**Kick-off: palm-sized camera quadcopter with propeller guards**

A brand that sells online wants a small camera quadcopter for first-time pilots, who will fly it in living rooms and in gardens on still days. It travels by post in a thin box, and the buyer's first flights will end in walls. Most returns in this trade are for broken propellers and tired batteries, so buyers must be able to put both right at home.

We need:

- 200,000 a year.
- Ready to fly within 150 x 130 x 45 mm and under 100 g, so that it sits on a palm.
- 0.14 h of hover (a little over 8 minutes), at 20 W from a 3.7 V battery.
- Thrust of at least 1.5 times its weight on a full battery.
- A camera whose view turns in flight from level to straight down and stays where it is set.
- Live pictures on a phone over 2.4 GHz Wi-Fi, and a 2.4 GHz handset, both good for 40 m in the open.
- It holds its place over a patterned floor with hands off the sticks, and shows in a dim room which way it faces.
- A bump into a flat wall from any side must not bring the wall to the propellers.
- It survives a 1 m fall onto a wooden floor.
- Propellers, guards and battery are changed by hand, without tools. The battery charges from any 5 V USB supply.
- The guards still hold after a damp summer in a shed.
- The battery passes UN 38.3, as it goes by air.

The maker is a toy factory that moulds its own plastics and assembles by hand. Its moulds open and shut in a straight line, without slides. Its screwdrivers need a straight run at every screw.

---

## What has to be lifted, and for how long

I aim at 80 g. The battery sits behind the middle, so I expect the centre of mass about 2.5 mm behind the rotors' centre. With 55.4 mm between front and rear rotors, the rear pair then carries 0.5 + 2.5/55.4 = 54.5 %, or 21.8 g each. Every rotor is therefore sized for 22 g.

Hover takes 20 W x 0.14 h = 2.8 Wh. An 800 mAh cell holds 0.8 x 3.7 = 2.96 Wh, so there is little to spare.

The other load cases are a fall (0.08 kg x 9.81 x 1 m = 0.8 J), a bump at the rim, and a stalled tilt drive.

## Main choices

| Choice | Taken | Alternative at the memo's limits | Why it loses |
|---|---|---|---|
| Rotors | 46 mm propellers in ducts | 54 mm in open hoops: 2 x (54 + 7) + 27 = 149 mm wide | 15 % less ideal hover power, but each hoop hangs on a bare arm that takes every bump. The ducts also serve as the fuselage's walls. |
| Cell | 800 mAh, 42 mm long | 1,000 mAh of the same section, about 10 mm longer | The tail would stand 3 mm behind the guards and meet walls first. |
| Charger | In the battery cartridge | In the craft | A spare couldn't charge while the craft flies. |
| Tilt drive | Servo behind the camera, with a link | Servo in a cheek beside the camera | The servo is 6.2 mm thick; a cheek has about 3 mm inside. |

## One moulding from duct to duct

Four ducts, their struts, the fuselage's back and the upper half of the camera's fork are one ABS piece with 1 mm walls. Separate ducts would put joints where the bumps land.

Each motor seat hangs on three struts. Two are 2 mm wide and 3 mm high. The third is 3.6 mm wide, because a 1.6 mm channel for the motor's leads runs under it between 1 mm walls.

The ducts end 13 mm above the floor. The craft stands on four rubber pads under the belly, so a flat landing passes from the battery through the belly to the floor, and the struts carry only their own motors and propellers.

Where cavity and core close on each other in a step, the step leans, mostly by 3° or more, so that the halves don't scrape as the mould shuts.

## Rotors

| | Needed | Available |
|---|---|---|
| Hover torque, 22 g at 28,000 rpm | 1.1 mN·m | 1.2 mN·m rated |
| Burst, 42 g at 38,000 rpm | 2.1 mN·m | 2.1 mN·m peak |
| Burst current per motor | 3.7 A | 4 A plug |

Hover takes 4 x 1.1 mN·m x 2,930 rad/s = 12.9 W at the shafts. That leaves 7 W for motor and drive losses and the electronics. The thrust figures are estimates until a thrust stand confirms them. Hover leaves only 0.1 mN·m of torque and a burst none, so if the heavier cell or closer bars need more, the motor must be a stronger one.

The motors are bought 1003 outrunners, each with two ball bearings on a 1.5 mm shaft that carries the propeller directly. The nylon propeller has about 1.3 mm of tip clearance. Damp makes nylon grow by about 0.6 %, or 0.14 mm on this radius, which does no harm there.

## Guards that stay on

Each guard spans a front and a rear duct, and six hooks catch 0.7 mm under the rims. The end hooks are 107 mm apart. Nylon's 0.6 % would open each end by 0.3 mm, nearly half the catch, so the guards are PP.

## Tilting the camera

The pod turns on two 3 mm trunnions in O-rings, squeezed 15 % in 4.7 mm seats. Frame and belly each form half a seat. The rings take out the play, and their friction, estimated at 2.2 mN·m, holds the pod.

The servo gives 6 mN·m, or 15 at stall. Its horn and the pod's crank are both 3.5 mm long and swing 45° to each side of plumb, so torque passes one to one. At the ends the link's lever is 3.5 x cos 45° = 2.47 mm, and a stall puts 15/2.47 = 6.1 N in the wire. A second crank on the left meets moulded stops about 5° past each end.

## Battery, boards and leads

The hull stacks upward: cartridge, deck, main board, then room for plugs under a snap-in panel. The cartridge slides in from the tail onto two blades. These are 2.8 x 0.8 mm and, with their sockets, rated for 20 A like the fuse; 15 A contacts would fall 0.6 A short in a burst. To release it, its floor latch lifts 1.2 mm over 13.8 mm: 1.5 x 1.1 x 1.2/13.8² = 1 % strain, before the sharp slit corners at its root add to it. Those corners need radii, and the latch a test over a battery's life of changes. The cartridge holds a 20 A fuse, protection and the USB charger.

The main board carries flight control, handset radio and four motor drives. Two red lamps on its rear edge light a lens in the tail, because the hull hides the nose lights from behind. A video board in the chin serves the camera, and a flow sensor under it watches the floor. The two wire aerials run apart, one over the main board and one in the hollow waist. Slots in the ducts let the rotors' wash in to cool both boards.

Motor leads run under the wide struts and up through the waist to keyed plugs. The camera's flex hangs in a free bow, so tilting bends it and doesn't twist it.

## Pieces

| Piece | Material | Process |
|---|---|---|
| Duct frame, belly, deck, panel, button, camera shells, battery halves | ABS | injection moulding |
| Guards | PP | injection moulding |
| Propellers | PA6 | injection moulding |
| Light lenses | PC | injection moulding |
| Tilt cranks | acetal | injection moulding |
| Tilt link | stainless steel 304 | wire bending |
| Feet; foam pads | EPDM; foam | die cutting |
| Five boards | FR4 | etched, placed, reflowed |

At 200,000 a year moulding is the natural process for all the plastics. Motors, servo, camera, flow sensor, tail lamps, cell, connectors, O-rings and screws are bought.

## Building and mending

1. Flow sensor, video board and camera pod go into the belly from above.
2. The deck clamps the video board, and the servo slides sideways onto the link.
3. The main board goes on, then the light boards and the small plugs.
4. The frame, with lenses and motors fitted, drops on. Six screws come straight up from below.
5. Motor plugs go in through the top opening, then button and panel close it.
6. Feet, propellers, guards and battery finish the job.

The panel prises off to reach the plugs. A new motor also needs the six shell screws out.

## Check against the memo

| Target | Verdict |
|---|---|
| 150 x 130 x 45 mm | Met: 136 x 118 x 36.5 |
| Under 100 g | Met by estimate, about 80 g |
| 200,000 a year, no slides, straight screws | Slides and screws: met in the shapes and the order. Yearly number: not shown until mould cavities and assembly hours are worked out |
| 0.14 h at 20 W, 3.7 V | Not met with a reserve: 2.96/20 = 0.148 h to an empty cell; a 10 % reserve would miss it. The cell must hold at least 900 mAh (0.9 x 0.9 x 3.7/20 = 0.15 h); it grows about 5 mm and 2 g at the tail, so balance, hover torque and hover time have to be worked out again, and tested with the closer bars in place |
| Thrust 1.5 times weight | To be tested: 42/21.8 = 1.9 at the rear pair |
| View level to straight down | Met, 0 to 90° |
| View stays put | To be tested; the link's holes allow 0.1 mm, or 2.3° on reversing at the ends |
| Radio and pictures at 40 m | To be tested |
| Holds its place | To be tested |
| Shows its heading | Met in shape from ahead and above, by two cyan lights at the nose; met in shape from behind, where a red lens 12 mm wide faces aft in the open, all still to be tried in a dim room; not met from the side, where the hull hides the nose lights. Their lenses must reach round onto the flanks and show past the ducts; that shape has to be worked out and tried in a dim room |
| Wall kept off propellers | Met in shape on all sides; how far a hard bump bends guards and ducts is to be tested |
| 1 m fall | To be tested |
| Changes by hand | No tools needed; the pull on battery, propellers and guards is to be tested |
| 5 V USB charging | To be tested; the cartridge has an opening for a Micro-B socket, which the model still lacks, and at 300 mA a charge takes at least 800/300 = 2.7 h, or 3 h with 900 mAh |
| Guards after damp | Damp alone: met by material; PP takes up almost no water. Summer heat: not shown; PP expands more than the ABS ducts and creeps, so the 0.7 mm catch has to be worked out warm and tested after storage |
| UN 38.3 | To be tested |

One point stays open:

- The camera's snout stands about 2 mm ahead of the guards, so it takes a head-on bump. The load on its 3 mm trunnions has to be worked out; if they can't bear it, the guards must reach past the snout.

A trade-off I accept:

- The feet are only 14.4 mm apart across the craft, so it can lean about 14° until a duct touches.

One hazard I don't accept:

- Guard openings are up to about 14 mm wide, which stops walls but not a fingertip. Guards and duct undersides need closer bars that keep a child's test finger off the propellers; their cost in thrust and flying time is to be measured.

The model below still has the old cell, nose lenses and bars, sharp corners at the latch's root and no charging socket. All five hold up its release: the bars because someone could be hurt, the others because the memo's targets depend on them.

design.py (build123d, millimetres) builds the pieces and their assembly, and ends with product, the parts list, where each made piece names the folder of its shop programs. Its other words: bodies: what moves as one, the first standing still; joins: how the copies of a body hold; joints: a tree, each at 0 in the pose drawn; after: joints that move first; holds_by: the pair that keeps a setting, or hand, or load; stops: copies that meet at the end of a range; loops: pins that close a linkage; followers: pushed along until they touch; cables: drawn only; order: each copy with the way it comes from, and how far; show: about six seconds of the product at work; comes_out: pulls right out; limbs: a latch, tab or flap that bends as part of its piece; yearly: how many are made in a year; spec: the ratings, loads, sizes and flows of such a product; drives: what moves each axis; tools: tool points with their payload; balances: it walks, flies, swims or balances. Part 1 of 3:

FILE: design.py
"""Palm-sized camera quadcopter: four ducted brushless rotors, two clip-on guards and a tilting camera. The nose points to +y."""
import functools
import math

from build123d import *


# Mouldings in general
WALL = 1.0
DRAFT = 1.0
LEAST_DRAFT = 0.6  # on posts, ribs and deep walls
SHUT_OFF = 4  # lean of the edges along which cavity and core close on each other
COVE = WALL / 2  # in the corners between walls
PLAY = 0.15  # a side, between mouldings
FAR = 90  # beyond every piece
PILOT_D, CLEAR_D, BOSS_D = 1.1, 1.6, 3.2  # for thread-forming screws 1.4
PILOT_DEEP = 4.6
LEAD_IN = 0.25

# Heights
Z_BELLY = 1.2
Z_SPLIT = 13  # frame on belly, and the ducts' outlet
Z_DECK = 16.8
Z_TILT = 24
Z_TOP = 36

# Rotors and ducts
ROTOR_X, ROTOR_Y = 38, 27.7
BORE_R, RIM_R = 24.2, 28.6
Z_THROAT, Z_SKIRT = 23.2, 25.5
FLARE = ((5.5, 64.4), (40, 24))  # radius and sweep of the inlet's lip, and of its run-out into the waist
NOSE_NOTCH, TAIL_NOTCH, WAIST_NOTCH_R = (15.6, 3.6), (14.8, 2.2), 1  # x of the centre and radius, where a duct leaves the fuselage
WING_ROOT = 11.5
GATE_LAND = (ROTOR_X + RIM_R + 0.03, 4.9, 1.65)  # x, width, height: a flat on one skirt, under the guard, at which the gate is cut off
WAIST_RIB_X = 32  # closes the hollow waist
BAY_Y = 39.7  # this far the ducts are the fuselage's walls
CORNER_BOSS = (13.6, 17.4, 43.1)  # x from, x to, y to
SHELL_SCREWS = [(s * x, y) for s in (1, -1) for x, y in ((15.2, 41.4), (20.5, 0), (15.2, -41.4))]
SEAT_R, SEAT_FLOOR, SEAT_HIGH, SEAT_HOLE_D = 7.05, 1.4, 3.1, 3.2
STRUT = ((6.2, 2.9, 3), (8, 2, 3), (23.2, 2, 3), (24.8, 3.1, 3))  # radius, width, height: it flares into seat and duct
STRUT_ANGLES, WIRE_ANGLE = (0, 120), 240  # in the front right duct
WIRE_STRUT = ((5.5, 5.2, 3.1), (15.5, 3.6, 4), (24.8, 3.6, 4))
CHANNEL = ((4.7, 3.2, 2.1), (15.5, 1.6, 3), (26, 1.6, 3))  # for the motor's leads
PLUG_SLOT_W = 2.2  # from the seat's middle to the channel: the motor's plug drops through it edgewise
WINDOW_R, WINDOW_L, WINDOW_W = 21.9, 3.2, 1.8
KEEPER_L, KEEPER_W, KEEPER_T = 2, 0.8, 0.7
INTAKES, INTAKE_W, INTAKE_HIGH, INTAKE_PITCH = 3, 3.2, 3.6, 5  # slots under each rotor, which let its wash into the hull

# Fuselage
ARCH_R, ARCH_Y, CROWN_R = 500, -4, 70  # its back, along and across
TAIL_SECTION = ((9.9, -0.7), (12.2, -2.6), (12.8, -4.9), (13.35, -30))  # half width, and height under the back
NOSE_SECTION = ((10.7, -0.82), (13.0, -2.9), (13.15, -4.9), (13.55, -30))
SHOULDER_Y = (27, 31)  # where the one section grows into the other
SHOULDER_COVE = 1.5
TAIL_Y, TAIL_R, TAIL_CORNER_R = -50.7, 66, 3.2
TAIL_LEDGE = ((-50.4, 31), (-48.7, 31.9), (-47.7, 34.6))  # y, z
NOSE_Y, NOSE_R, NOSE_CORNER_R, NOSE_ROUND = 60.2, 35, 1.5, 4.5
PLAN_HALF = 13.8
FORK_HALF, FORK_Y, FORK_R = 8.1, 40.1, 1.5
RAMP_HALF, RAMP_R, RAMP = 7.8, 1.4, ((33.8, 34.6), (40.1, 30))  # y, z
TAIL_STEP, NOSE_STEP = (-45.9, -44.9), (44.6, 47.6)  # the seam rises to the deck, and to the tilt axis
LENS_PLAN = ((8.9, 53.3), (12.25, 54.6))  # its inner and outer rear corners
LENS_GAP, LENS_ROOM, LENS_TAB_X, LENS_TAB = 0.12, (56.6, 28.9), (9.3, 10.7), 1.4  # the room for the lamp (y, z), and the tab
TAIL_LENS = (12, 24)  # width, and z of its top

# Top panel and button
PANEL_W, PANEL_L, PANEL_R, PANEL_Y, PANEL_T = 18.6, 67.2, 4, -4.1, 1.1
LEDGE = 1.0
HOOK_YS, HOOK_W, HOOK_T, HOOK_BARB, HOOK_NOSE, Z_CATCH = (21, -26), 4, 1.05, 0.6, 2.4, 27.8
LUG_W, LUG_ROOM, Z_LUG = 5, 0.6, 31.4  # under the panel's tail, clear of the frame: it takes the gate
BUTTON_W, BUTTON_R, BUTTON_Y = 8, 2.2, 19.5
Z_COLLAR, COLLAR_WALL, COLLAR_LEAD_IN, BUTTON_FLANGE = 32.4, 1.2, 0.35, 0.9
BUTTON_RIB, BUTTON_SOCKET = (6.3, 1), 2.4  # crossed ribs (length, thickness), which reach this far down round the key of the switch
BUTTON_LIFT = 0.4  # free play over the switch, so that no stack of tolerances holds it pressed
SYMBOL_R, SYMBOL_W, SYMBOL_DEEP = 2.1, 0.45, 0.25

# Guards
GUARD_R, BAND_R, RING_R, BAR_W, BAR_T = 30, 29, 16.9, 1.25, 2
Z_GUARD, DOME_R, Z_BAND = 36.5, 66.5, 27.2
SPOKES = ((120, 1.0), (37, 0), (-58.5, 2.3))  # heading, and how far to the left of the rotor's axis it runs
SPINE_X, BRIDGE_W, GUARD_NOTCH_R = 36.6, 2.5, 0.4
WAIST_TIP = 9.9  # the bridge lies on the waist this far out from the rotors
HUB_COVES, CROSSING_R, BAR_EDGE_R = (3.4, 2.0, 2.1, 4), 0.8, 0.35
TAB_ANGLES, TAB_W, TAB_R = (95, 23, -7), 2.2, 27.7
CLIP_ANGLES, CLIP_W, CLIP_BARB, CLIP_NOSE, CLIP_PLAY = (112, 9, -40), 4, 0.7, 1.9, 0.1  # under the rim

# Propellers
PROP_ANGLE, BLADES, PROP_PITCH, BLADE_STEEPEST = 82, 3, 26, 40
HUB_D, HUB_HIGH, HUB_BOSS_D, PROP_GRIP = 7.4, 5, 3.6, 0.08
BLADE = ((3.0, 3.8, 1.4, 2.5), (6, 5.2, 1.2, 2.5), (10, 6.8, 1.0, 2.4), (14, 7.7, 0.9, 2.2), (18, 7.7, 0.85, 2.0), (21, 6.3, 0.8, 1.8), (23, 3.4, 0.75, 1.7))  # radius, chord, thickness, height
BLADE_EDGE, BLADE_CAMBER = 0.45, 0.05

# Motors, size 1003
MOTOR_BOLTS_D, MOTOR_BOLT_ANGLE, MOTOR_THREAD, MOTOR_PITCH = 6.6, 60, 1.4, 0.3  # three M1.4
BASE_D, BASE_T, TUBE_D, TUBE_HIGH = 10, 1.7, 4.8, 6.1
STATOR_D, STATOR_T, Z_STATOR, TEETH = 10, 3, 2.8, 9
BELL_D, Z_BELL, BELL_TOP, BELL_WALL, BELL_FACE = 12.6, 2.6, 7.3, 0.4, 0.6
VENTS, VENT_D, VENT_AT, BALANCE_D = 5, 2.1, 4.1, 0.8
POLES, MAGNET_T = 12, 0.7
SHAFT_D, SHAFT_OUT, KNURLS, KNURL_W = 1.5, 3.8, 8, 0.12
YOKE_D, TOOTH_W, SHOE_T, SHOE_GAP, COIL_OUT = 5.8, 0.8, 0.45, 0.9, 0.6
BEARING_D, BEARING_T, RACE_D = 4, 1.2, 2.75  # 681X
Z_BEARINGS = (0.5, 4.9)
COLLAR_D, COLLAR_T = 2.4, 0.8
MOTOR_SCREW_L, MOTOR_SCREW_HEAD = 3, (2.5, 0.5)  # JCIS 10-70 pan head, type 2

# Camera pod and its drive
TILT_Y, TILT_RANGE = 50.5, 90
POD_HALF, POD_HIGH, POD_FRONT, POD_REAR, POD_EDGE_R = 7.7, 8.6, 7.2, 10.1, 1.1
SNOUT_D, SNOUT_L, EYE_D = 8, 9.4, 4.6
BROW = ((5, 7.1, 4.4), (7.2, 6.8, 3.7), (8.2, 5.4, 3.4), (8.9, 3.6, 3.1))  # y from the axis, half width, half height
POD_WALL, POD_COLLAR_D, POD_COLLAR_X = 1.1, 5.6, 7.95
TRUNNION_D, SQUARE = 3, 2.1
BUSH_T, BUSH_SQUEEZE = 1, 0.15  # each trunnion turns in an O-ring 3 x 1, which leaves it no play
FLEX_W, FLEX_T, FLEX_SLOT = 6, 0.15, (-3.2, 4.6)  # the slot in the pod's underside, y from the axis
POD_SCREW_X, POD_SCREW_Z, POD_RECESS_D, POD_SCREW_SEAT = 5.4, 6.0, 2.5, 3.4
POD_BOSS_D, POD_PILOT_D, POD_CLEAR_D, POD_PILOT_DEEP = (4.3, 3.7), 0.95, 1.35, 3.1  # for thread-forming screws 1.2
CAMERA_W, CAMERA_Y, CAMERA_LENS_D, CAMERA_L, FOAM_SQUEEZE = 8, (0.6, 4), 5.6, 8.2, 0.3
CAMERA_RIB_X, CAMERA_POST_D, CAMERA_FOAM = 2, 2.4, (5, 2)  # foam: side, thickness
CRANK_X, CRANK_T, CRANK_L, CRANK_HUB_R, CRANK_END_R, CRANK_GRIP = 9.3, 1.4, 3.5, 2.4, 1.3, 0.08
CRANK_ANGLE = -45  # under the level, with the camera level
STOP_GAP = 0.2
LINK_D, LINK_HOLE_D, LINK_X, LINK_BEND_R, LINK_TAIL = 0.8, 0.85, 11.6, 0.8, 1.3  # its rear leg runs on through the horn
SERVO_Y, SERVO_L, SERVO_T, SERVO_X, SERVO_TOWER_X, SERVO_SHAFT_D = 35.5, 13.5, 6.2, (-7.5, 6.3), 8.7, 2.6
CRADLE_XS = (-4.5, 3.5)

# Belly and deck
BELLY_HALF, BELLY_EDGE_R = 13.15, 2.4
KEEL = ((33, Z_BELLY, 14), (57, 17.2, 8), (61.5, 27, 0))  # y, z and radius of the chin's corners
FLANGE_R = 24.5
END_WALL_Y = 16.45
FLOW_Y, FLOW_LENS_D, FLOW_W, Z_FLOW = 24, 5, 9, 5
FLOW_PEGS, FLOW_PEG_D, FLOW_POST_D = [(3.2, 3.2), (3.2, -3.2)], 1.2, 2.6  # both on one side, so the module fits one way only
VENT_W, CHIN_VENTS = 1.2, (((-8, -5.6, 5.6, 8), 20.4, 4.5), ((-7.2, -4.8, -2.4, 0, 2.4, 4.8, 7.2), 33, 5.5))  # rows of slots: xs, y, length
FLEX_GATE = ((13.6, 10.4), (7.2, 17))  # opening in the fork's wall: width and z of its sill in the belly, and of its lintel in the frame
FINGER_X, FINGER_Y, Z_FINGER, FLOOR_END = 9.5, (-39, -42), 11.4, -44.6  # the tail is cut away, for finger and thumb to take the battery
EAR_END = -48.6  # of the flanks, under the deck
FEET, FOOT_D, FOOT_T, FOOT_RIM = [(s * 7.2, y) for s in (1, -1) for y in (26.4, -35)], 4.5, Z_BELLY, 0.4  # a low rim keeps each from peeling
DECK_HALF, DECK_FRONT = 11.6, 37.2
DECK_SCREWS = [(14.9, 0), (-14.9, 0)]
DECK_WINDOWS, DECK_WINDOW = (-29, -15.5, -2), (13, 10)
DECK_NOTCH = (10.2, 16.6, 23)  # for the chin's leads: x from, y from, y to
LATCH_WINDOW = (6, 5)  # over the flex socket's latch

# Boards
BOARD_T, BOARD_R, BOARD_HOLE_D = 1.0, 1.5, 1.6
MAIN_W, MAIN_Y, Z_MAIN = 21, (-42, 23.8), 20
MAIN_SCREWS = [(s * 8.2, y) for s in (1, -1) for y in (21.4, -39.4)]
VIDEO_W, VIDEO_Y, Z_VIDEO = 22.6, (17.8, 36.4), 9.4
VIDEO_SCREWS = [(9.2, 25.6), (-9.2, 25.6)]
VIDEO_LEAD_AT, VIDEO_AERIAL_AT, VIDEO_NOTCH = (8, 19.4), (-9.9, 22.2), (-8.3, 20.6)
FLEX_SOCKET, FLEX_SOCKET_Y = (16.1, 5.6, 2), 33.2  # 24 ways at 0.5 mm
LIGHT_W, LIGHT_L, LIGHT_T = 2.8, 9, 1.0
LIGHT_X, LIGHT_Y, Z_LIGHT, LIGHT_PADS = 10.7, 54.7, 19.5, (0.5, 8)
TAIL_LAMP, TAIL_LAMPS = (3, 2, 1), [(4, MAIN_Y[0]), (-4, MAIN_Y[0])]  # on the main board's rear edge, beside the aerial
CHARGER_W, CHARGER_Y, Z_CHARGER, CHARGER_PEGS = 20.4, (-0.5, 11.8), 8.5, [(8, 1.9), (-8, 1.9)]
CELL_PADS, THERMISTOR_PAD, CHARGE_LAMP_AT, CHARGE_WINDOW_D = [(3.6, 1.2), (0.2, 1.2)], (-2.8, 1), (-4.4, 4.2), 1.5
PIN_D, PIN_HOLE_D, PIN_OFFSET, HEADER_PIN_D = 0.3, 0.5, 0.45, 1.3
PITCH, SOCKET_W, SOCKET_HIGH, SOCKET_WALL, PLUG_HIGH = 1.25, 3.2, 4.2, 0.5, 5.2  # Molex PicoBlade 53047 and 51021
PHASE_PITCH, MOTOR_SOCKET, MOTOR_PLUG, MOTOR_LEAD_D = 1.7, (6.7, 6, 1.8), (5.5, 5.2, 1.5), 0.85  # Hirose DF65, 4 A a contact on 24 AWG
PLUG_GRIP = 0.04
MOTOR_SOCKETS = [(5.4, 0.5, 180), (5.4, -19, 0), (-5.4, -19, 0), (-5.4, 0.5, 180)]  # x, y, turn
SERVO_SOCKET, LIGHT_SOCKET, VIDEO_SOCKET, FLOW_SOCKET = (0, 12, 0), (0, 7.6, 0), (7.6, 9.6, 90), (-7.6, 9.6, 90)
RADIO_AERIAL_AT, BAROMETER_AT = (0, -40.6), (0, -9.6)
BAROMETER_FOAM, BAROMETER_FRAME_T, BAROMETER_WINDOW, FOAM_R = (6.4, 3), 1.5, 3.4, 0.8  # dry foam (side, thickness) on an adhesive frame, which stands round the sensor
SWITCH_W, SWITCH_BODY, SWITCH_HIGH, SWITCH_KEY_D, SWITCH_TRAVEL = 6, 3.5, 7, 3.5, 0.25  # tactile switch 6 x 6 x 7

# Battery cartridge
PACK_HALF, PACK_FRONT, PACK_Z, PACK_SEAM, PACK_WALL, PACK_EDGE_R = 11.75, 13, (Z_BELLY + WALL + 0.1, 16.65), 11.15, 1.1, 1.5
CELL_W, CELL_L, CELL_T, CELL_Y = 20, 42, 10, -23.3  # it hangs from the lid, and may swell 1 before the lifted latch touches it
CELL_PLAY, CELL_FENCE_X, Z_CELL_FENCE = 0.5, 5.2, 5.5  # walls stand at both its ends; the leads pass between the front ones
BLADE_X, BLADE_T, BLADE_W, BLADE_L, HEADER_T = 6.8, 0.8, 2.8, 5.2, 3.2  # for 20 A, like the fuse
CONTACT = (3.4, 6, 3.8)  # a blade socket's width, length and height
USB_W, USB_HIGH = 8.6, 3.6  # opening for a USB Micro-B socket
PEG_D, PEG_HOLE_D, PEG_BOSS_D = 1.4, 1.6, 3.6
LATCH_W, LATCH_ROOT, LATCH_Y, LATCH_BARB, LATCH_RAMP, LATCH_SLIT, LATCH_PAD = 8, -32, -42.5, 0.6, 2, 1, (-48.2, -45)
BARB_W, LATCH_SLACK, LATCH_LIFT, PACK_TRAVEL = 5, 0.3, 1.2, 66
GRIP_YS, GRIP_PROUD = (-47.6, -45.4, -43.2), 0.9  # ribs on both flanks

# Worked out
LATCH_STOP_Y = CELL_Y - CELL_L / 2 - CELL_PLAY - WALL
BUSH_BORE = TRUNNION_D + 2 * BUSH_T * (1 - BUSH_SQUEEZE)
LATCH_SWING = round(math.degrees(math.atan(LATCH_LIFT / (LATCH_ROOT - LATCH_STOP_Y))), 1)
Z_FLANGE = Z_COLLAR - BUTTON_LIFT
PANEL_TAIL = PANEL_Y - PANEL_L / 2
SERVO_FRONT = SERVO_Y + SERVO_T / 2
CRANK_TIP = (CRANK_L * math.cos(math.radians(CRANK_ANGLE)), CRANK_L * math.sin(math.radians(CRANK_ANGLE)))
STOP_Y, STOP_Z = TILT_Y - CRANK_TIP[0], CRANK_END_R + STOP_GAP - CRANK_TIP[1]  # the left crank meets a stop this far under and over the axis
Z_SEAT = Z_SPLIT + SEAT_FLOOR
Z_MAIN_TOP = Z_MAIN + BOARD_T
HEADER_Y = PACK_FRONT + 0.1 + HEADER_T / 2
ROTORS = [(1, 1), (1, -1), (-1, -1), (-1, 1)]  # front right, rear right, rear left, front left
FROM_BELOW = (Align.CENTER, Align.CENTER, Align.MIN)


def tan(degrees):
    return math.tan(math.radians(degrees))


def polar(centre, radius, degrees):
    return (centre[0] + radius * math.cos(math.radians(degrees)), centre[1] + radius * math.sin(math.radians(degrees)))


def toward(a, b, distance):
    return tuple(u + (v - u) * distance / math.dist(a, b) for u, v in zip(a, b))


def span(x0, x1, y0, y1, z0, z1):
    """A block between two corners."""
    return Solid.make_box(abs(x1 - x0), abs(y1 - y0), abs(z1 - z0), Plane((min(x0, x1), min(y0, y1), min(z0, z1))))


def rib(x0, x1, y0, y1, tip, root, draft=LEAST_DRAFT):
    """A rib of this plan at its tip, which thickens toward its root."""
    grow = abs(root - tip) * tan(draft)
    with BuildPart() as wall:
        for z, more in ((tip, 0), (root, 2 * grow)):
            with BuildSketch(Plane.XY.offset(z)):
                with Locations(((x0 + x1) / 2, (y0 + y1) / 2)):
                    Rectangle(abs(x1 - x0) + more, abs(y1 - y0) + more)
        loft(ruled=True)
    return wall.part


def post(x, y, d, tip, root, draft=LEAST_DRAFT):
    """A round post of diameter d at its tip, which thickens toward its root."""
    return Solid.make_cone(d / 2, d / 2 + abs(root - tip) * tan(draft), abs(root - tip), Plane((x, y, tip), z_dir=(0, 0, root - tip)))


def pin(x, y, d, z0, z1):
    return Solid.make_cylinder(d / 2, abs(z1 - z0), Plane((x, y, min(z0, z1))))


def pilot(x, y, mouth, floor, d=PILOT_D, draft=LEAST_DRAFT):
    """A pilot hole with its lead-in; it has its size halfway down."""
    deep = abs(floor - mouth)
    lean = deep / 2 * tan(draft)
    with BuildPart() as hole:
        with BuildSketch(Plane.XZ):
            Polygon((0, 0), (d / 2 + LEAD_IN, 0), (d / 2 + lean, LEAD_IN), (d / 2 - lean, deep), (0, deep), align=None)
        revolve(axis=Axis.Z)
    return Plane((x, y, mouth), z_dir=(0, 0, floor - mouth)) * hole.part


def axle(d, x0, x1, y=0.0, z=0.0):
    return Solid.make_cylinder(d / 2, abs(x1 - x0), Plane((min(x0, x1), y, z), z_dir=(1, 0, 0)))


def across(outline, x0, x1):
    """An outline of (y, z) points, drawn from x0 to x1."""
    with BuildPart() as bar:
        with BuildSketch(Plane.YZ.offset(min(x0, x1))):
            with BuildLine():
                Polyline(*outline, close=True)
            make_face()
        extrude(amount=abs(x1 - x0), dir=(1, 0, 0))
    return bar.part


def upright(plan, z0, z1, draft=0.0):
    """A plan drawn up from z0 to z1, narrowing by the draft."""
    face = plan.face() if plan.face().normal_at().Z > 0 else -plan.face()
    with BuildPart() as prism:
        extrude(Pos(0, 0, z0) * face, amount=z1 - z0, taper=draft)
    return prism.part


def both_sides(shape):
    return [shape, shape.mirror(Plane.YZ)]


def four_ways(shape):
    """What belongs to the front right rotor, for all four."""
    return [*both_sides(shape), *both_sides(shape.mirror(Plane.XZ))]


def inset(points, distance):
    """The corners of a polyline that runs this far to the right of the given one."""
    rights = [Vector(b[1] - a[1], a[0] - b[0]).normalized() for a, b in zip(points, points[1:])]
    pairs = zip(rights[:1] + rights, rights + rights[-1:])
    return [tuple(Vector(p) + (m + n) * distance / (1 + m.dot(n)))[:2] for p, (m, n) in zip(points, pairs)]


# ---------------------------------------------------------------- fuselage

ARCH = Axis((0, ARCH_Y, Z_TOP - ARCH_R), (-1, 0, 0))


def arch_angle(y):
    return math.degrees(math.asin((y - ARCH_Y) / ARCH_R))


def on_arch(section, y):
    """A section of the fuselage, stood square to its back at y."""
    return (Plane.XZ.offset(-ARCH_Y) * Pos(0, Z_TOP) * section).rotate(ARCH, arch_angle(y))


def along_arch(section, y0, y1):
    return [on_arch(section, y) for y in (y0, (y0 + y1) / 2, y1)]


def fuselage_section(corners, wall):
    side = inset([(0, -corners[0][1]), *corners], wall)[1:]
    other = [(-x, z) for x, z in side]
    with BuildSketch() as section:
        with BuildLine():
            ThreePointArc(other[0], (0, -wall), side[0])
            Polyline(*side, *other[::-1])
        make_face()
        if wall >= WALL:  # coves inside the shoulders
            fillet([v for v in section.vertices() if side[2][1] + 0.1 < v.Y], SHOULDER_COVE)
    return section.face()


def fuselage_plan(wall, more=0.0):
    """The arcs of tail and nose."""
    half, tail, nose = PLAN_HALF - wall, TAIL_R - wall, NOSE_R - wall + more
    rear, front = TAIL_Y + TAIL_R - math.sqrt(tail**2 - half**2), NOSE_Y - NOSE_R + math.sqrt(nose**2 - half**2)
    with BuildSketch() as plan:
        with BuildLine():
            ThreePointArc((-half, rear), (0, TAIL_Y + wall), (half, rear))
            Line((half, rear), (half, front))
            ThreePointArc((half, front), (0, NOSE_Y - wall + more), (-half, front))
            Line((-half, front), (-half, rear))
        make_face()
        fillet(plan.vertices().group_by(Axis.Y)[0], TAIL_CORNER_R - wall)
        fillet(plan.vertices().group_by(Axis.Y)[-1], max(NOSE_CORNER_R - wall, 0.4))
    return plan.sketch


def fork_slot(wall, tip, root):
    """The gap between the cheeks; it has its size at the tilt axis and opens toward root."""
    less = abs(Z_TILT - tip) * tan(LEAST_DRAFT) * (tip < root) - wall
    with BuildPart() as slot:
        for z, more in ((tip, -less), (root, abs(root - tip) * tan(LEAST_DRAFT) - less)):
            with BuildSketch(Plane.XY.offset(z)):
                with Locations((0, FORK_Y + FAR / 2)):
                    RectangleRounded(2 * (FORK_HALF + more), FAR + 2 * more, FORK_R + more)
        loft(ruled=True)
    return slot.part


@functools.cache
def fuselage(wall=0.0):
    """The upper fuselage with its fork, solid; with a wall, the room in it."""
    tail, nose = fuselage_section(TAIL_SECTION, wall), fuselage_section(NOSE_SECTION, wall)
    low, high = Z_SPLIT - 1 - wall, Z_TOP + 1
    rise = (Z_SPLIT - low) * tan(DRAFT)
    with BuildPart() as hull:
        loft(along_arch(tail, TAIL_Y - 6, SHOULDER_Y[0]))
        loft([on_arch(tail, SHOULDER_Y[0]), on_arch(nose, SHOULDER_Y[1])], ruled=True)
        loft(along_arch(nose, SHOULDER_Y[1], NOSE_Y + 6))
        add(upright(fuselage_plan(wall - rise, (Z_TILT - Z_SPLIT) * tan(DRAFT)), low, high, DRAFT), mode=Mode.INTERSECT)
        # the back steps down to a ledge over the tail
        a, knee, b = inset(TAIL_LEDGE, wall)
        a, b = toward(a, knee, -2), toward(b, knee, -3)
        with BuildSketch(Plane.YZ):
            Polygon(a, (a[0], b[1]), b, knee, align=None)
        revolve(axis=Axis((0, TAIL_Y + TAIL_R, 0), (0, 0, 1)), mode=Mode.SUBTRACT)
        # round over the cheeks' tips
        centre = (NOSE_Y - NOSE_ROUND + 0.1, Z_TOP - (NOSE_Y - NOSE_ROUND - ARCH_Y) ** 2 / (2 * ARCH_R) - NOSE_ROUND)
        arc = [polar(centre, NOSE_ROUND - wall, a) for a in (0, 45, 90)]
        with BuildSketch(Plane.YZ, mode=Mode.PRIVATE) as tip:
            with BuildLine():
                ThreePointArc(*arc)
                Polyline(arc[2], (arc[2][0], high), (NOSE_Y + 3, high), (NOSE_Y + 3, arc[0][1]), arc[0])
            make_face()
        nose_axis = Axis((0, NOSE_Y - NOSE_R, 0), (0, 0, 1))
        revolve(tip.sketch.rotate(nose_axis, -35), nose_axis, 70, mode=Mode.SUBTRACT)
        # fork, and the ramp behind the camera
        add(fork_slot(wall, low - 1, high), mode=Mode.SUBTRACT)
        a, b = inset(RAMP, wall)
        a, b = toward(a, b, -3), toward(b, a, -3)
        with BuildSketch(Plane((0, *a), x_dir=(-1, 0, 0), z_dir=(0, b[0] - a[0], b[1] - a[1]))):
            RectangleRounded(2 * (RAMP_HALF + wall), 2 * RAMP_HALF, RAMP_R + wall, align=(Align.CENTER, Align.MIN))
        extrude(amount=math.dist(a, b), mode=Mode.SUBTRACT)
    return hull.part


def back(top, bottom):
    """The layer of the fuselage's back between two depths, wider than the panel."""
    with BuildSketch() as layer:
        with Locations((0, -CROWN_R)):
            Circle(CROWN_R - top)
            Circle(CROWN_R - bottom, mode=Mode.SUBTRACT)
        Rectangle(2 * PLAN_HALF, 30, mode=Mode.INTERSECT)
    with BuildPart() as skin:
        loft(along_arch(layer.face(), TAIL_Y, FORK_Y))
    return skin.part


def rounded(width, length, radius, y, more, z0, z1, draft=0.0):
    """A rounded rectangle on the centre line, grown by more at z0, and narrowing by the draft toward z1."""
    with BuildPart() as prism:
        for z, grown in ((z0, more), (z1, more - abs(z1 - z0) * tan(draft))):
            with BuildSketch(Plane((0, y, z))):
                RectangleRounded(width + 2 * grown, length + 2 * grown, radius + grown)
        loft(ruled=True) if draft else extrude(prism.pending_faces[0], amount=z1 - z0)
    return prism.part


def panel_prism(more, z0=Z_CATCH, z1=Z_TOP + 2):
    return rounded(PANEL_W, PANEL_L, PANEL_R, PANEL_Y, more, z0, z1)


def under_seam(tail_z, lift=0.0, half=PLAN_HALF + 2):
    """All that lies under the seam between frame and belly."""
    seam = [(-FAR, tail_z), (TAIL_STEP[0], tail_z), (TAIL_STEP[1], Z_SPLIT), (NOSE_STEP[0], Z_SPLIT), (NOSE_STEP[1], Z_TILT), (FAR, Z_TILT)]
    return across([*inset(seam, -lift), (FAR, -FAR), (-FAR, -FAR)], -half, half) + span(-FAR, FAR, -FAR, FAR, -FAR, Z_SPLIT + lift)


# ---------------------------------------------------------------- duct frame

def inlet(wall=0.0):
    """The air in the front right duct and over its flare; with a wall, the duct as well."""
    low, high = Z_SPLIT - 3, Z_TOP + 3
    with BuildPart() as air:
        with BuildSketch(Plane.XZ):
            with BuildLine():
                edge = Line(*inset([(BORE_R + (z - Z_SPLIT) * tan(DRAFT), z) for z in (low, Z_THROAT)], wall))
                foot = edge @ 0
                for radius, sweep in FLARE:
                    edge = JernArc(edge @ 1, edge % 1, radius - wall, -sweep)
                Polyline(edge @ 1, ((edge @ 1).X, high), (0, high), (0, foot.Y), foot)
            make_face()
        revolve(axis=Axis.Z)
    return Pos(ROTOR_X, ROTOR_Y) * Rot(0, 0, WIRE_ANGLE + 60) * air.part


def inlets(wall=0.0):
    return [inlet(wall), inlet(wall).mirror(Plane.XZ)]


def wing_plan(less):
    """The two right ducts and their webs, seen from above."""
    front, rear, rim = (ROTOR_X, ROTOR_Y), (ROTOR_X, -ROTOR_Y), RIM_R - less
    nose, tail = [(x, way * (ROTOR_Y + math.sqrt((RIM_R + r) ** 2 - (ROTOR_X - x) ** 2))) for (x, r), way in ((NOSE_NOTCH, 1), (TAIL_NOTCH, -1))]
    waist = (ROTOR_X + math.sqrt((RIM_R + WAIST_NOTCH_R) ** 2 - ROTOR_Y**2), 0)
    ends = polar(nose, NOSE_NOTCH[1] + less, 215), polar(tail, TAIL_NOTCH[1] + less, 170)
    root = WING_ROOT - 1 - less
    with BuildSketch() as plan:
        with BuildLine():
            ThreePointArc(ends[1], polar(tail, TAIL_NOTCH[1] + less, 90), toward(rear, tail, rim))
            ThreePointArc(toward(rear, tail, rim), polar(rear, rim, 0), toward(rear, waist, rim))
            ThreePointArc(toward(rear, waist, rim), polar(waist, WAIST_NOTCH_R + less, 180), toward(front, waist, rim))
            ThreePointArc(toward(front, waist, rim), polar(front, rim, 0), toward(front, nose, rim))
            ThreePointArc(toward(front, nose, rim), polar(nose, NOSE_NOTCH[1] + less, 270), ends[0])
            Polyline(ends[0], (root, ends[0][1]), (root, ends[1][1]), ends[1])
        make_face()
    return plan.sketch


def wing_prism(less, z0, z1, draft):
    """The wing's plan at the skirt's edge, drawn through from z0 to z1."""
    with BuildPart() as prism:
        loft([Pos(0, 0, z) * wing_plan(less + (z - Z_SKIRT) * tan(draft)).face() for z in (z0, z1)], ruled=True)
    return prism.part


def strut(stations, low=0.0):
    """A strut along x with a flat underside and a round back."""
    with BuildPart() as bar:
        for radius, width, high in stations:
            with BuildSketch(Plane.YZ.offset(radius)) as section:
                Polygon((-width / 2, low), (width / 2, low), (width / 2 - high * tan(2), high), (high * tan(2) - width / 2, high), align=None)
                fillet(section.vertices().group_by(Axis.Y)[-1], 0.4 * width)
        loft(ruled=True)
    return bar.part


def wire_channel():
    """Under the wide strut, open downward, about the rotor's axis at the ducts' outlet."""
    with BuildPart() as channel:
        add(strut(CHANNEL, -1))
        add(span(WINDOW_R - KEEPER_L / 2, WINDOW_R + KEEPER_L / 2, WINDOW_W / 2 - KEEPER_W, WINDOW_W, -2, KEEPER_T), mode=Mode.SUBTRACT)
    return Rot(0, 0, WIRE_ANGLE) * channel.part


def wire_window(low):
    with BuildSketch() as plan:
        with Locations((WINDOW_R, 0)):
            RectangleRounded(WINDOW_L, WINDOW_W, 0.4)
    return Rot(0, 0, WIRE_ANGLE) * upright(plan.sketch, low, WIRE_STRUT[-1][2] + 1)


def intakes(more=0.0):
    """Slots in the front right duct's lower edge, on the fuselage's side."""
    ys = [ROTOR_Y + INTAKE_PITCH * (k - (INTAKES - 1) / 2) for k in range(INTAKES)]
    return [rib(WING_ROOT, ROTOR_X - BORE_R + 2, y - INTAKE_W / 2 - more, y + INTAKE_W / 2 + more, Z_SPLIT + INTAKE_HIGH + more, Z_SPLIT - 1, 3) for y in ys]


def flex_gate(upper, more=0.0):
    """The frame's or the belly's part of the opening in the fork's wall, for the camera's flex and the cooling air."""
    (width, z), way = FLEX_GATE[upper], 1 if upper else -1
    return rib(-width / 2 - more, width / 2 + more, FORK_Y - 2 * WALL, FORK_Y + WALL + more, z + way * more, Z_SPLIT - way, 3)


def motor_seat():
    """A motor's seat with its three struts, about the rotor's axis at the ducts' outlet."""
    with BuildPart() as seat:
        for angle in STRUT_ANGLES:
            add(Rot(0, 0, angle) * strut(STRUT))
        add(Rot(0, 0, WIRE_ANGLE) * strut(WIRE_STRUT))
        Cone(SEAT_R, SEAT_R - 0.1, SEAT_HIGH + 0.1, align=FROM_BELOW)
        add(post(0, 0, 2 * (SEAT_R - WALL), SEAT_FLOOR, SEAT_HIGH + 1), mode=Mode.SUBTRACT)
        fillet(seat.edges().filter_by_position(Axis.Z, SEAT_FLOOR, SEAT_FLOOR + 0.01).filter_by(GeomType.CIRCLE), COVE)
        Cylinder(SEAT_HOLE_D / 2, 4 * SEAT_FLOOR, mode=Mode.SUBTRACT)
        add(Rot(0, 0, WIRE_ANGLE) * span(0, BASE_D / 2, -PLUG_SLOT_W / 2, PLUG_SLOT_W / 2, -1, SEAT_HIGH), mode=Mode.SUBTRACT)
        with PolarLocations(MOTOR_BOLTS_D / 2, 3, MOTOR_BOLT_ANGLE):
            Cylinder(CLEAR_D / 2, 4 * SEAT_FLOOR, mode=Mode.SUBTRACT)
    return seat.part


def in_duct(shape):
    return Pos(ROTOR_X, ROTOR_Y, Z_SPLIT) * shape


def wing_room():
    """The hollow under the right wing's skin."""
    low, high = Z_SPLIT - 2, Z_TOP - 1
    with BuildPart() as room:
        add(span(WING_ROOT - 1, FAR, -FAR, FAR, low, Z_SKIRT))
        add(wing_prism(WALL, Z_SKIRT - 1, high, DRAFT))
        add(inlets(WALL), mode=Mode.SUBTRACT)
        # coves behind the skirt, and under the crease across the waist
        fillet([e for e in room.edges().filter_by(GeomType.BSPLINE) if (e @ 0.5).X > WING_ROOT and min((e @ 0).Z, (e @ 1).Z) > Z_SKIRT], COVE)
        for way in (1, -1):
            add(rib(0, CORNER_BOSS[0], way * (BAY_Y + 1), way * (FAR + 1), low - 1, high + 1), mode=Mode.SUBTRACT)
            add(rib(0, CORNER_BOSS[1], way * BAY_Y, way * CORNER_BOSS[2], low - 1, high + 1), mode=Mode.SUBTRACT)
        add(rib(WAIST_RIB_X, WAIST_RIB_X + WALL, -5, 5, low - 1, high + 1), mode=Mode.SUBTRACT)
        add(post(*SHELL_SCREWS[1], BOSS_D - 0.1, low - 1, high + 1), mode=Mode.SUBTRACT)
        fillet([e for e in room.edges() if abs(e.center().X - WAIST_RIB_X - WALL / 2) < WALL and abs(e.center().Y) < 5 and e.center().Z > Z_SPLIT], COVE)  # both sides of the waist's rib
    return room.part


def lens_window(more):
    """The right light's notch in the cheek's tip; it widens downward."""
    with BuildPart() as window:
        for z in (Z_TILT - 0.5, Z_TOP):
            grown = more + ((Z_TILT + Z_TOP) / 2 - z) * tan(LEAST_DRAFT)
            with BuildSketch(Plane.XY.offset(z)) as plan:
                Polygon(*inset([(LENS_PLAN[1][0], NOSE_Y + 2), LENS_PLAN[1], LENS_PLAN[0], (LENS_PLAN[0][0], NOSE_Y + 2)], -grown)[::-1], align=None)
                fillet(plan.vertices().sort_by(Axis.Y)[:2], 0.6 + grown)
        loft(ruled=True)
    return window.part


def tail_window(more, root):
    """The tail lens's notch in the frame's rear edge; it widens downward."""
    width, z = TAIL_LENS
    return rib(-width / 2 - more, width / 2 + more, TAIL_Y - WALL, TAIL_Y + 2.5 * WALL, z + more, root, 3)


def trunnion_bores():
    """The seats of the two O-rings, eased at the seam so that closing the shells doesn't nip them."""
    r = BUSH_BORE / 2
    eased = [(TILT_Y + y, Z_TILT + z) for y, z in ((r + 0.3, 0), (r - 0.3, 1), (0.3 - r, 1), (-r - 0.3, 0), (0.3 - r, -1), (r - 0.3, -1))]
    return both_sides(axle(BUSH_BORE, FORK_HALF - 1, CRANK_X, TILT_Y, Z_TILT) + across(eased, FORK_HALF - 1, CRANK_X))


@functools.cache
def make_frame():
    with BuildPart() as wing:
        add(wing_prism(0, Z_SPLIT - 1, Z_TOP - 2, DRAFT))
        add(wing_prism(0, Z_DECK, Z_SKIRT - 0.1, SHUT_OFF) & span(0, CORNER_BOSS[0] + 1, -FAR, 0, 0, FAR))  # its root leans out toward the tail's seam
        add(inlets(), mode=Mode.SUBTRACT)
    with BuildPart() as ribs:  # under the back
        add(back(WALL / 2, PANEL_T + WALL) & panel_prism(LEDGE))
        add(rib(-LUG_W / 2 - LUG_ROOM, LUG_W / 2 + LUG_ROOM, PANEL_TAIL - 2 * LEDGE, PANEL_TAIL + 2 * LEDGE, Z_TOP, Z_LUG), mode=Mode.SUBTRACT)
        for y in HOOK_YS:
            add(both_sides(rib(PANEL_W / 2 + PLAY - 0.2, PANEL_W / 2 + PLAY + WALL, y - HOOK_W / 2, y + HOOK_W / 2, Z_CATCH, Z_TOP)))
        for x in CRADLE_XS:  # shut the servo in
            add(rib(x - WALL / 2, x + WALL / 2, SERVO_Y - 4, FORK_Y - WALL / 2, Z_TILT + SERVO_T / 2 + PLAY, Z_TOP))
            add(span(x - WALL / 2, x + WALL / 2, SERVO_FRONT + PLAY, FORK_Y - WALL / 2, Z_TILT + 0.5, Z_TILT + SERVO_T / 2 + PLAY))
        add(rib(SERVO_X[0] - 2 * PLAY - WALL, SERVO_X[0] - 2 * PLAY, SERVO_Y, FORK_Y + FORK_R, Z_TILT + 1, Z_TOP))
        add(rib(-CRANK_X - CRANK_T, 0.6 - CRANK_X, STOP_Y - WALL / 2, STOP_Y + WALL / 2, Z_TILT + STOP_Z, Z_TOP))  # stop, camera down
        add(fuselage(WALL / 2), mode=Mode.INTERSECT)
    with BuildPart() as frame:
        add(fuselage())
        add(both_sides(wing.part))
        add(both_sides(wing_room()), mode=Mode.SUBTRACT)
        add(fuselage(WALL), mode=Mode.SUBTRACT)
        add(under_seam(Z_DECK + WALL), mode=Mode.SUBTRACT)
        add(ribs.part)
        # coves at the roots of the cradle's ribs, and beside the corner bosses
        inside = [(e, e @ 0.5) for e in frame.edges().filter_by(GeomType.BSPLINE)]
        cradle = [e for e, p in inside if min(abs(p.X - x) for x in CRADLE_XS) < WALL and SERVO_Y - 4 < p.Y < SERVO_FRONT and p.Z > RAMP[1][1] and abs((e % 0.5).Y) > 0.5]
        corners = [e for e, p in inside if math.dist((abs(p.X), abs(p.Y)), CORNER_BOSS[::2]) < WALL / 2 and abs((e % 0.5).Z) > 0.9]
        fillet(cradle + corners, COVE)
        x, width, high = GATE_LAND
        add(span(x - WALL / 2, x, ROTOR_Y - width / 2, ROTOR_Y + width / 2, Z_SKIRT, Z_SKIRT + high))
        # seat of the top panel, with a notch for each hook and for the lug
        add(back(-1, PANEL_T) & panel_prism(PLAY), mode=Mode.SUBTRACT)
        add(panel_prism(-LEDGE, Z_TOP - 5), mode=Mode.SUBTRACT)
        for y in HOOK_YS:
            add(rib(-PANEL_W / 2 - PLAY, PANEL_W / 2 + PLAY, y - HOOK_W / 2 - 0.3, y + HOOK_W / 2 + 0.3, Z_TOP, Z_CATCH - 1), mode=Mode.SUBTRACT)
        add(both_sides(lens_window(LENS_GAP)), mode=Mode.SUBTRACT)
        add(trunnion_bores(), mode=Mode.SUBTRACT)
        add([flex_gate(True), *[slot for one in intakes() for slot in four_ways(one)]], mode=Mode.SUBTRACT)
        add(tail_window(LENS_GAP, Z_DECK), mode=Mode.SUBTRACT)
        add(four_ways(in_duct(motor_seat())))
        add(four_ways(in_duct(wire_channel())), mode=Mode.SUBTRACT)
        add(four_ways(in_duct(wire_window(KEEPER_T + 0.3))), mode=Mode.SUBTRACT)
        add([pilot(x, y, Z_SPLIT, Z_SPLIT + PILOT_DEEP) for x, y in SHELL_SCREWS], mode=Mode.SUBTRACT)
    return frame.part


def lamp_room():
    front, roof = LENS_ROOM
    low = Z_TILT - 2 * LENS_TAB
    return across([(-FAR, low), (front + (roof - low) * tan(SHUT_OFF), low), (front, roof - 0.8), (front - 0.8, roof), (-FAR, roof)], -FAR, FAR)


@functools.cache
def make_right_lens():
    with BuildPart() as lens:
        add(fuselage() & lens_window(0))
        add(under_seam(Z_DECK), mode=Mode.SUBTRACT)
        # a tab lies under the frame's roof, and is cemented there
        add(fuselage(WALL + 0.03) & span(*LENS_TAB_X, LENS_PLAN[0][1] - LENS_TAB, LENS_ROOM[0], LENS_ROOM[1] - 1, Z_TOP))
        add(lamp_room(), mode=Mode.SUBTRACT)
    return lens.part


def make_left_lens():
    return mirror(make_right_lens(), Plane.YZ)


def make_tail_lens():
    with BuildPart() as lens:
        add(fuselage() & tail_window(0, Z_DECK + WALL))
        add(fuselage(WALL + 0.03) & tail_window(WALL, Z_DECK + WALL))  # a rim lies behind the frame's wall, and is cemented there
    return lens.part


def button_prism(more, z0, z1, draft=0.0):
    return rounded(BUTTON_W, BUTTON_W, BUTTON_R, BUTTON_Y, more, z0, z1, draft)


def panel_hook(y):
    """A snap hook under the panel's right edge; its back slopes at 45 degrees, so the panel can be prised off to reach the plugs."""
    edge, catch, barb = PANEL_W / 2, Z_CATCH - 0.05, PANEL_W / 2 + PLAY + HOOK_BARB
    root = Z_TOP - (y - ARCH_Y) ** 2 / (2 * ARCH_R) - PANEL_T
    with BuildPart() as hook:
        with BuildSketch(Plane.XZ.offset(-y)):
            Polygon((edge - HOOK_T, catch - HOOK_NOSE), (edge - 0.2, catch - HOOK_NOSE), (barb, catch - HOOK_BARB - 0.3), (barb, catch - HOOK_BARB), (edge + 0.09, catch + PLAY - 0.09), (edge + 0.02, root), (edge - HOOK_T - 0.1, root), align=None)
        extrude(amount=HOOK_W / 2, both=True)
    return hook.part


def make_top_panel():
    with BuildPart() as panel:
        add(back(-0.1, PANEL_T) & panel_prism(0))
        fillet(panel.faces().sort_by(SortBy.AREA)[-2:].sort_by(Axis.Z)[-1].edges(), 0.4)
        add(button_prism(PLAY + COLLAR_WALL, Z_COLLAR, Z_TOP) - back(-4, PANEL_T / 2))  # guides the button
        add(button_prism(PLAY, Z_COLLAR - 1, Z_TOP + 1), mode=Mode.SUBTRACT)
        add(button_prism(PLAY + COLLAR_LEAD_IN, Z_COLLAR, Z_COLLAR + 1, 30), mode=Mode.SUBTRACT)
        for y in HOOK_YS:
            add(both_sides(panel_hook(y)))
        add(span(-LUG_W / 2, LUG_W / 2, PANEL_TAIL, PANEL_TAIL + WALL, Z_LUG, Z_TOP) - back(-4, PANEL_T / 2))
    return panel.part


def make_button():
    with BuildPart() as button:
        add(button_prism(0, Z_FLANGE, Z_TOP + 1, LEAST_DRAFT))
        add(back(-3, -0.15), mode=Mode.SUBTRACT)
        fillet(button.faces().sort_by(Axis.Z)[-1].edges(), 0.3)
        add(button_prism(BUTTON_FLANGE, Z_FLANGE - WALL, Z_FLANGE))
        add(button_prism(-WALL, Z_FLANGE - WALL, Z_TOP - 1.7, LEAST_DRAFT), mode=Mode.SUBTRACT)
        # crossed ribs press the switch's key, and their tips stand the button on it
        (length, thick), key = BUTTON_RIB, Z_MAIN_TOP + SWITCH_HIGH
        for turn in (0, 90):
            add(Pos(0, BUTTON_Y) * Rot(0, 0, turn) * rib(-length / 2, length / 2, -thick / 2, thick / 2, key - BUTTON_SOCKET, Z_TOP - 1.5))
        add(pilot(0, BUTTON_Y, key - BUTTON_SOCKET, key, SWITCH_KEY_D + 0.2), mode=Mode.SUBTRACT)
        with BuildSketch(Plane((0, BUTTON_Y, Z_TOP - 2)), mode=Mode.PRIVATE) as symbol:  # sunk power sign, to find by touch
            Circle(SYMBOL_R)
            Circle(SYMBOL_R - SYMBOL_W, mode=Mode.SUBTRACT)
            with Locations((0, SYMBOL_R)):
                Rectangle(4 * SYMBOL_W, SYMBOL_R, mode=Mode.SUBTRACT)
            with Locations((0, 0.6 * SYMBOL_R)):
                SlotOverall(1.3 * SYMBOL_R, SYMBOL_W, rotation=90)
        add(extrude(symbol.sketch, amount=3, mode=Mode.PRIVATE) & back(-3, SYMBOL_DEEP - 0.15), mode=Mode.SUBTRACT)
    return button.part


# ---------------------------------------------------------------- guards

def dome(depth):
    """The ball on which the front half of the right guard lies, less depth."""
    return Pos(ROTOR_X, ROTOR_Y, Z_GUARD - DOME_R) * Rot(90, 0, 0) * Solid.make_sphere(DOME_R - depth, angle1=-90).rotate(Axis.Z, -90)


def meet(a, b):
    """Where two lines cross, each given by its heading and how far it runs to the left of the origin."""
    (ax, ay), (bx, by) = polar((0, 0), 1, a[0] + 90), polar((0, 0), 1, b[0] + 90)
    return ((a[1] * by - b[1] * ay) / (ax * by - ay * bx), (ax * b[1] - bx * a[1]) / (ax * by - ay * bx))


def guard_plan():
    """The front half of the right guard seen from above, about its rotor's axis: four spokes from a hub, a ring, the outer arc and half the bridge."""
    spokes = [*SPOKES, (-90, SPINE_X - ROTOR_X)]
    star, crotches = [], []
    for this, then in zip(spokes, spokes[1:] + spokes[:1]):
        star += [tuple(Vector(polar((0, 0), GUARD_R + 3, this[0])) + Vector(polar((0, 0), this[1] + side * BAR_W / 2, this[0] + 90)))[:2] for side in (1, -1)]
        crotches.append(meet((this[0], this[1] - BAR_W / 2), (then[0], then[1] + BAR_W / 2)))
        star.append(crotches[-1])
    inner_side = [star[-2], star[-1], star[0]]
    with BuildSketch() as plan:
        Polygon(*star[::-1], align=None)
        for crotch, radius in zip(crotches, HUB_COVES):
            fillet(plan.vertices().sort_by_distance((*crotch, 0))[0], radius)
        with BuildSketch() as arc:
            Circle(GUARD_R + 1)
            Circle(BAND_R, mode=Mode.SUBTRACT)
            with Locations((0, -ROTOR_Y)):
                Rectangle(2 * GUARD_R, BRIDGE_W)
            Polygon(*inner_side, (-FAR, star[0][1]), (-FAR, star[-2][1]), align=None, mode=Mode.SUBTRACT)
        with BuildSketch() as ring:
            Circle(RING_R + BAR_W / 2)
            Circle(RING_R - BAR_W / 2, mode=Mode.SUBTRACT)
        Circle(GUARD_R, mode=Mode.INTERSECT)
        with Locations((0, -ROTOR_Y - GUARD_R / 2)):
            Rectangle(2 * FAR, GUARD_R, mode=Mode.SUBTRACT)
        reach = lambda v: math.hypot(v.X, v.Y)
        fillet([v for v in plan.vertices() if abs(reach(v) - RING_R) < BAR_W and len([e for e in plan.edges() if e.geom_type == GeomType.LINE and e.distance_to(v) < 1e-4])], CROSSING_R)
        fillet([v for v in plan.vertices() if RING_R + 5 < reach(v) < BAND_R + 0.1 and v.Y > 0.1 - ROTOR_Y and len([e for e in plan.edges() if e.geom_type == GeomType.LINE and e.distance_to(v) < 1e-4])], CROSSING_R)
        fillet([v for v in plan.vertices() if reach(v) > GUARD_R - 0.01 and v.Y > RING_R], CROSSING_R)
    return Pos(ROTOR_X, ROTOR_Y) * plan.sketch


def at_rim(angle):
    return Pos(ROTOR_X, ROTOR_Y) * Rot(0, 0, angle)


def guard_clip():
    """A hooked leg on the x axis, which bears on the duct's skirt and catches under it."""
    catch, tip, pad = Z_SKIRT - PLAY, RIM_R - CLIP_BARB, RIM_R + CLIP_PLAY
    heel, shoulder = GUARD_R - (Z_BAND - catch + CLIP_NOSE) * tan(DRAFT), pad + (Z_BAND - 0.4 - catch) * tan(DRAFT)
    with BuildPart() as clip:
        with BuildSketch(Plane.XZ):
            Polygon((heel, catch - CLIP_NOSE), (GUARD_R, Z_BAND), (BAND_R, Z_BAND), (shoulder, Z_BAND - 0.4), (pad, catch), (tip, catch), (tip, catch - 0.5), (BAND_R + 0.2, catch - CLIP_NOSE), align=None)
        revolve(axis=Axis.Z, revolution_arc=math.degrees(CLIP_W / GUARD_R))
    return Rot(0, 0, -math.degrees(CLIP_W / GUARD_R) / 2) * clip.part

@functools.cache
def make_right_guard():
    with BuildPart() as hollow:  # spokes, bridge and tabs lie on the duct's flare
        add(pin(ROTOR_X, ROTOR_Y, 2 * BAND_R, Z_BAND - 1, Z_GUARD))
        add(span(ROTOR_X, ROTOR_X + WAIST_TIP, -BRIDGE_W, BRIDGE_W, Z_BAND - 1, Z_GUARD))
        add(inlet() - dome(BAR_T), mode=Mode.SUBTRACT)
    with BuildPart() as tabs:
        for angle in TAB_ANGLES:
            add(at_rim(angle) * span(TAB_R, BAND_R + 0.3, -TAB_W / 2, TAB_W / 2, Z_BAND, Z_GUARD))
        add(inlet(), mode=Mode.INTERSECT)
        add(dome(0.3), mode=Mode.INTERSECT)
    with BuildPart() as half:
        add(upright(guard_plan(), Z_BAND, Z_GUARD + 1))
        add(dome(0), mode=Mode.INTERSECT)
        fillet([e for e in half.faces().filter_by(GeomType.SPHERE).edges() if e.center().Y > 0.01], BAR_EDGE_R)
        add(hollow.part, mode=Mode.SUBTRACT)
        add(tabs.part)
        add([at_rim(angle) * guard_clip() for angle in CLIP_ANGLES])
    with BuildPart() as guard:
        add([half.part, half.part.mirror(Plane.XZ)])
        add(pin(ROTOR_X + math.sqrt(GUARD_R**2 - ROTOR_Y**2) + GUARD_NOTCH_R - 0.1, 0, 2 * GUARD_NOTCH_R, Z_SKIRT, Z_GUARD), mode=Mode.SUBTRACT)
    return guard.part


def make_left_guard():
    return mirror(make_right_guard(), Plane.YZ)


# ---------------------------------------------------------------- propellers

def blade_line(station, place):
    """A point (y, z) on a blade's mean line: place runs from -1 at the trailing edge to 1 at the leading edge."""
    radius, chord, _, height = station
    angle = min(math.atan(PROP_PITCH / (2 * math.pi * radius)), math.radians(BLADE_STEEPEST))
    return place * chord / 2 * math.cos(angle), height + place * chord / 2 * math.sin(angle) + BLADE_CAMBER * chord * (0.5 - place**2)


@functools.cache
def make_anticlockwise_propeller():
    with BuildPart() as blade:
        for station in BLADE:
            faces = [[(y, z + side * t / 2) for (y, z), t in zip((blade_line(station, p) for p in (-1, 0, 1)), (BLADE_EDGE, station[2], BLADE_EDGE))] for side in (1, -1)]
            with BuildSketch(Plane.YZ.offset(station[0])):
                with BuildLine():
                    ThreePointArc(*faces[0])
                    Line(faces[0][2], faces[1][2])
                    ThreePointArc(*faces[1][::-1])
                    Line(faces[1][0], faces[0][0])
                make_face()
        loft()
    with BuildPart() as propeller:
        add([post(0, 0, HUB_D - 0.1, z, HUB_HIGH / 2, DRAFT) for z in (0, HUB_HIGH)])
        fillet(propeller.edges().group_by(Axis.Z)[-1], 0.5)
        with PolarLocations(0, BLADES):
            add(blade.part)
        add(post(0, 0, HUB_D - 2 * WALL, HUB_HIGH - WALL, 0), mode=Mode.SUBTRACT)  # cored from below
        add(post(0, 0, HUB_BOSS_D, 0, HUB_HIGH - WALL))
        add(pilot(0, 0, 0, HUB_HIGH - WALL, SHAFT_D - PROP_GRIP, 0), mode=Mode.SUBTRACT)
    return propeller.part


def make_clockwise_propeller():
    return mirror(make_anticlockwise_propeller(), Plane.XZ)


# ---------------------------------------------------------------- camera pod, about the tilt axis

def barrel(way, wall=0.0):
    """The barrel of the front (1) or rear (-1) shell, drawn on past the seam."""
    half, lean = POD_HALF - wall, 2 * POD_REAR * tan(DRAFT) * way
    with BuildPart() as drum:
        with BuildSketch(Plane.YZ):
            Ellipse((POD_FRONT if way > 0 else POD_REAR) - wall, POD_HIGH - wall)
        extrude(amount=half + 1, both=True)
        with BuildSketch():
            Polygon((half + lean, -2 * POD_REAR), (half - lean, 2 * POD_REAR), (lean - half, 2 * POD_REAR), (-half - lean, -2 * POD_REAR), align=None)
        extrude(amount=POD_REAR, both=True, mode=Mode.INTERSECT)
        if not wall:
            fillet([e for e in drum.edges() if e.geom_type != GeomType.LINE], POD_EDGE_R)
    return drum.part


ALONG_Y = Rot(-90, 0, 0)  # lays z along y
POD_SCREWS = [(s * POD_SCREW_X, t * POD_SCREW_Z) for s in (1, -1) for t in (1, -1)]


def flex_slot(way, more=0.0):
    """A shell's part of the slot in the pod's underside, in which the flex swings as the pod tilts."""
    half = FLEX_W / 2 + 0.25 + more
    return ALONG_Y * rib(-half, half, CAMERA_W / 2 + 0.3, POD_HIGH + 1 + more, FLEX_SLOT[way > 0] + way * more, -way, SHUT_OFF)


def camera_shell(way, outside=()):
    """What both shells share: half a barrel with half collars, four bosses and the slot for the flex."""
    with BuildPart() as bosses:
        add([ALONG_Y * post(x, z, POD_BOSS_D[way > 0], -way, way * POD_REAR) for x, z in POD_SCREWS])
        add(barrel(way, WALL / 2), mode=Mode.INTERSECT)
    with BuildPart() as shell:
        add(barrel(way))
        for shape in outside:
            add(shape)
        add(axle(POD_COLLAR_D, -POD_COLLAR_X, POD_COLLAR_X))
        add(barrel(way, POD_WALL), mode=Mode.SUBTRACT)
        add(bosses.part)
        add(flex_slot(way), mode=Mode.SUBTRACT)
        split(bisect_by=Plane.XZ, keep=Keep.BOTTOM if way > 0 else Keep.TOP)
    return shell.part


def make_camera_front():
    with BuildPart() as brow:
        for y, wide, high in BROW:
            with BuildSketch(Plane.XZ.offset(-y)):
                Ellipse(wide, high)
        loft()
    with BuildPart() as shell:
        add(camera_shell(1, [brow.part, ALONG_Y * post(0, 0, SNOUT_D - 0.2, SNOUT_L, POD_FRONT / 2, 2)]))
        add(ALONG_Y * post(0, 0, CAMERA_LENS_D + 0.2, CAMERA_L, 0), mode=Mode.SUBTRACT)
        add(Solid.make_cone(EYE_D / 2, EYE_D / 2 + 0.7, SNOUT_L - CAMERA_L, Plane((0, CAMERA_L, 0), z_dir=(0, 1, 0))), mode=Mode.SUBTRACT)
        # two trunnions, each with a square for its crank
        add(both_sides(axle(TRUNNION_D, POD_COLLAR_X, CRANK_X)))
        add(both_sides(span(CRANK_X, CRANK_X + CRANK_T, -SQUARE / 2, SQUARE / 2, -SQUARE / 2, SQUARE / 2)))
        for end in (0, -1):
            chamfer(shell.faces().sort_by(Axis.X)[end].edges(), 0.2)
        # ribs over and beside the module square it up
        for turn in (0, 90, -90):
            for x in (CAMERA_RIB_X, -CAMERA_RIB_X):
                key = rib(x - WALL / 2, x + WALL / 2, -CAMERA_W / 2 - PLAY, -POD_HIGH, CAMERA_Y[0] + 0.5, POD_FRONT)
                add(ALONG_Y * Rot(0, 0, turn) * key & barrel(1, WALL / 2))
        add([ALONG_Y * pilot(x, z, 0, POD_PILOT_DEEP, POD_PILOT_D) for x, z in POD_SCREWS], mode=Mode.SUBTRACT)
    return shell.part


def make_camera_rear():
    with BuildPart() as shell:
        add(camera_shell(-1))
        add(ALONG_Y * post(0, 0, CAMERA_POST_D, CAMERA_Y[0] - CAMERA_FOAM[1] * (1 - FOAM_SQUEEZE), WALL / 2 - POD_REAR))  # presses the module into the snout through a foam pad
        for x, z in POD_SCREWS:
            add(ALONG_Y * post(x, z, POD_RECESS_D, -POD_SCREW_SEAT, -POD_REAR), mode=Mode.SUBTRACT)
            add(ALONG_Y * pin(x, z, POD_CLEAR_D, -POD_REAR, 1), mode=Mode.SUBTRACT)
    return shell.part


def make_camera_module():
    with BuildPart() as module:
        add(span(-CAMERA_W / 2, CAMERA_W / 2, -CAMERA_W / 2, CAMERA_W / 2, *CAMERA_Y))
        add(pin(0, 0, CAMERA_LENS_D, CAMERA_Y[1], CAMERA_L))
        add(Solid.make_cone(EYE_D / 4, EYE_D / 2 - 0.3, 0.6, Plane((0, 0, CAMERA_L - 0.6))), mode=Mode.SUBTRACT)
    return module.part


def arm_plan():
    """The outline that crank and servo horn share."""
    with BuildSketch() as plan:
        lean = math.degrees(math.acos((CRANK_HUB_R - CRANK_END_R) / CRANK_L))
        hub, end = [[polar(centre, radius, way * lean) for way in (1, -1)] for centre, radius in (((0, 0), CRANK_HUB_R), ((CRANK_L, 0), CRANK_END_R))]
        with BuildLine():
            ThreePointArc(hub[0], (-CRANK_HUB_R, 0), hub[1])
            Line(hub[1], end[1])
            ThreePointArc(end[1], (CRANK_L + CRANK_END_R, 0), end[0])
            Line(end[0], hub[0])
        make_face()
        with Locations((CRANK_L, 0)):
            Circle(LINK_HOLE_D / 2, mode=Mode.SUBTRACT)
    return plan.sketch


def make_tilt_crank():
    with BuildPart() as crank:
        extrude(arm_plan(), amount=CRANK_T, dir=(0, 0, 1))
        with BuildSketch():
            Rectangle(SQUARE - CRANK_GRIP, SQUARE - CRANK_GRIP, rotation=-CRANK_ANGLE)
        extrude(amount=CRANK_T, mode=Mode.SUBTRACT)
    return crank.part


def make_tilt_bush():
    with BuildPart() as ring:
        Torus((TRUNNION_D + BUSH_T) / 2, BUSH_T / 2)
    return ring.part


def make_tilt_link():
    length = TILT_Y - SERVO_Y
    with BuildPart() as link:
        with BuildLine() as path:
            FilletPolyline((CRANK_X - LINK_TAIL, 0), (LINK_X, 0), (LINK_X, length), (CRANK_X, length), radius=LINK_BEND_R)
        with BuildSketch(Plane.YZ.offset(CRANK_X - LINK_TAIL)):
            Circle(LINK_D / 2)
        sweep(path=path.wire())
    return link.part
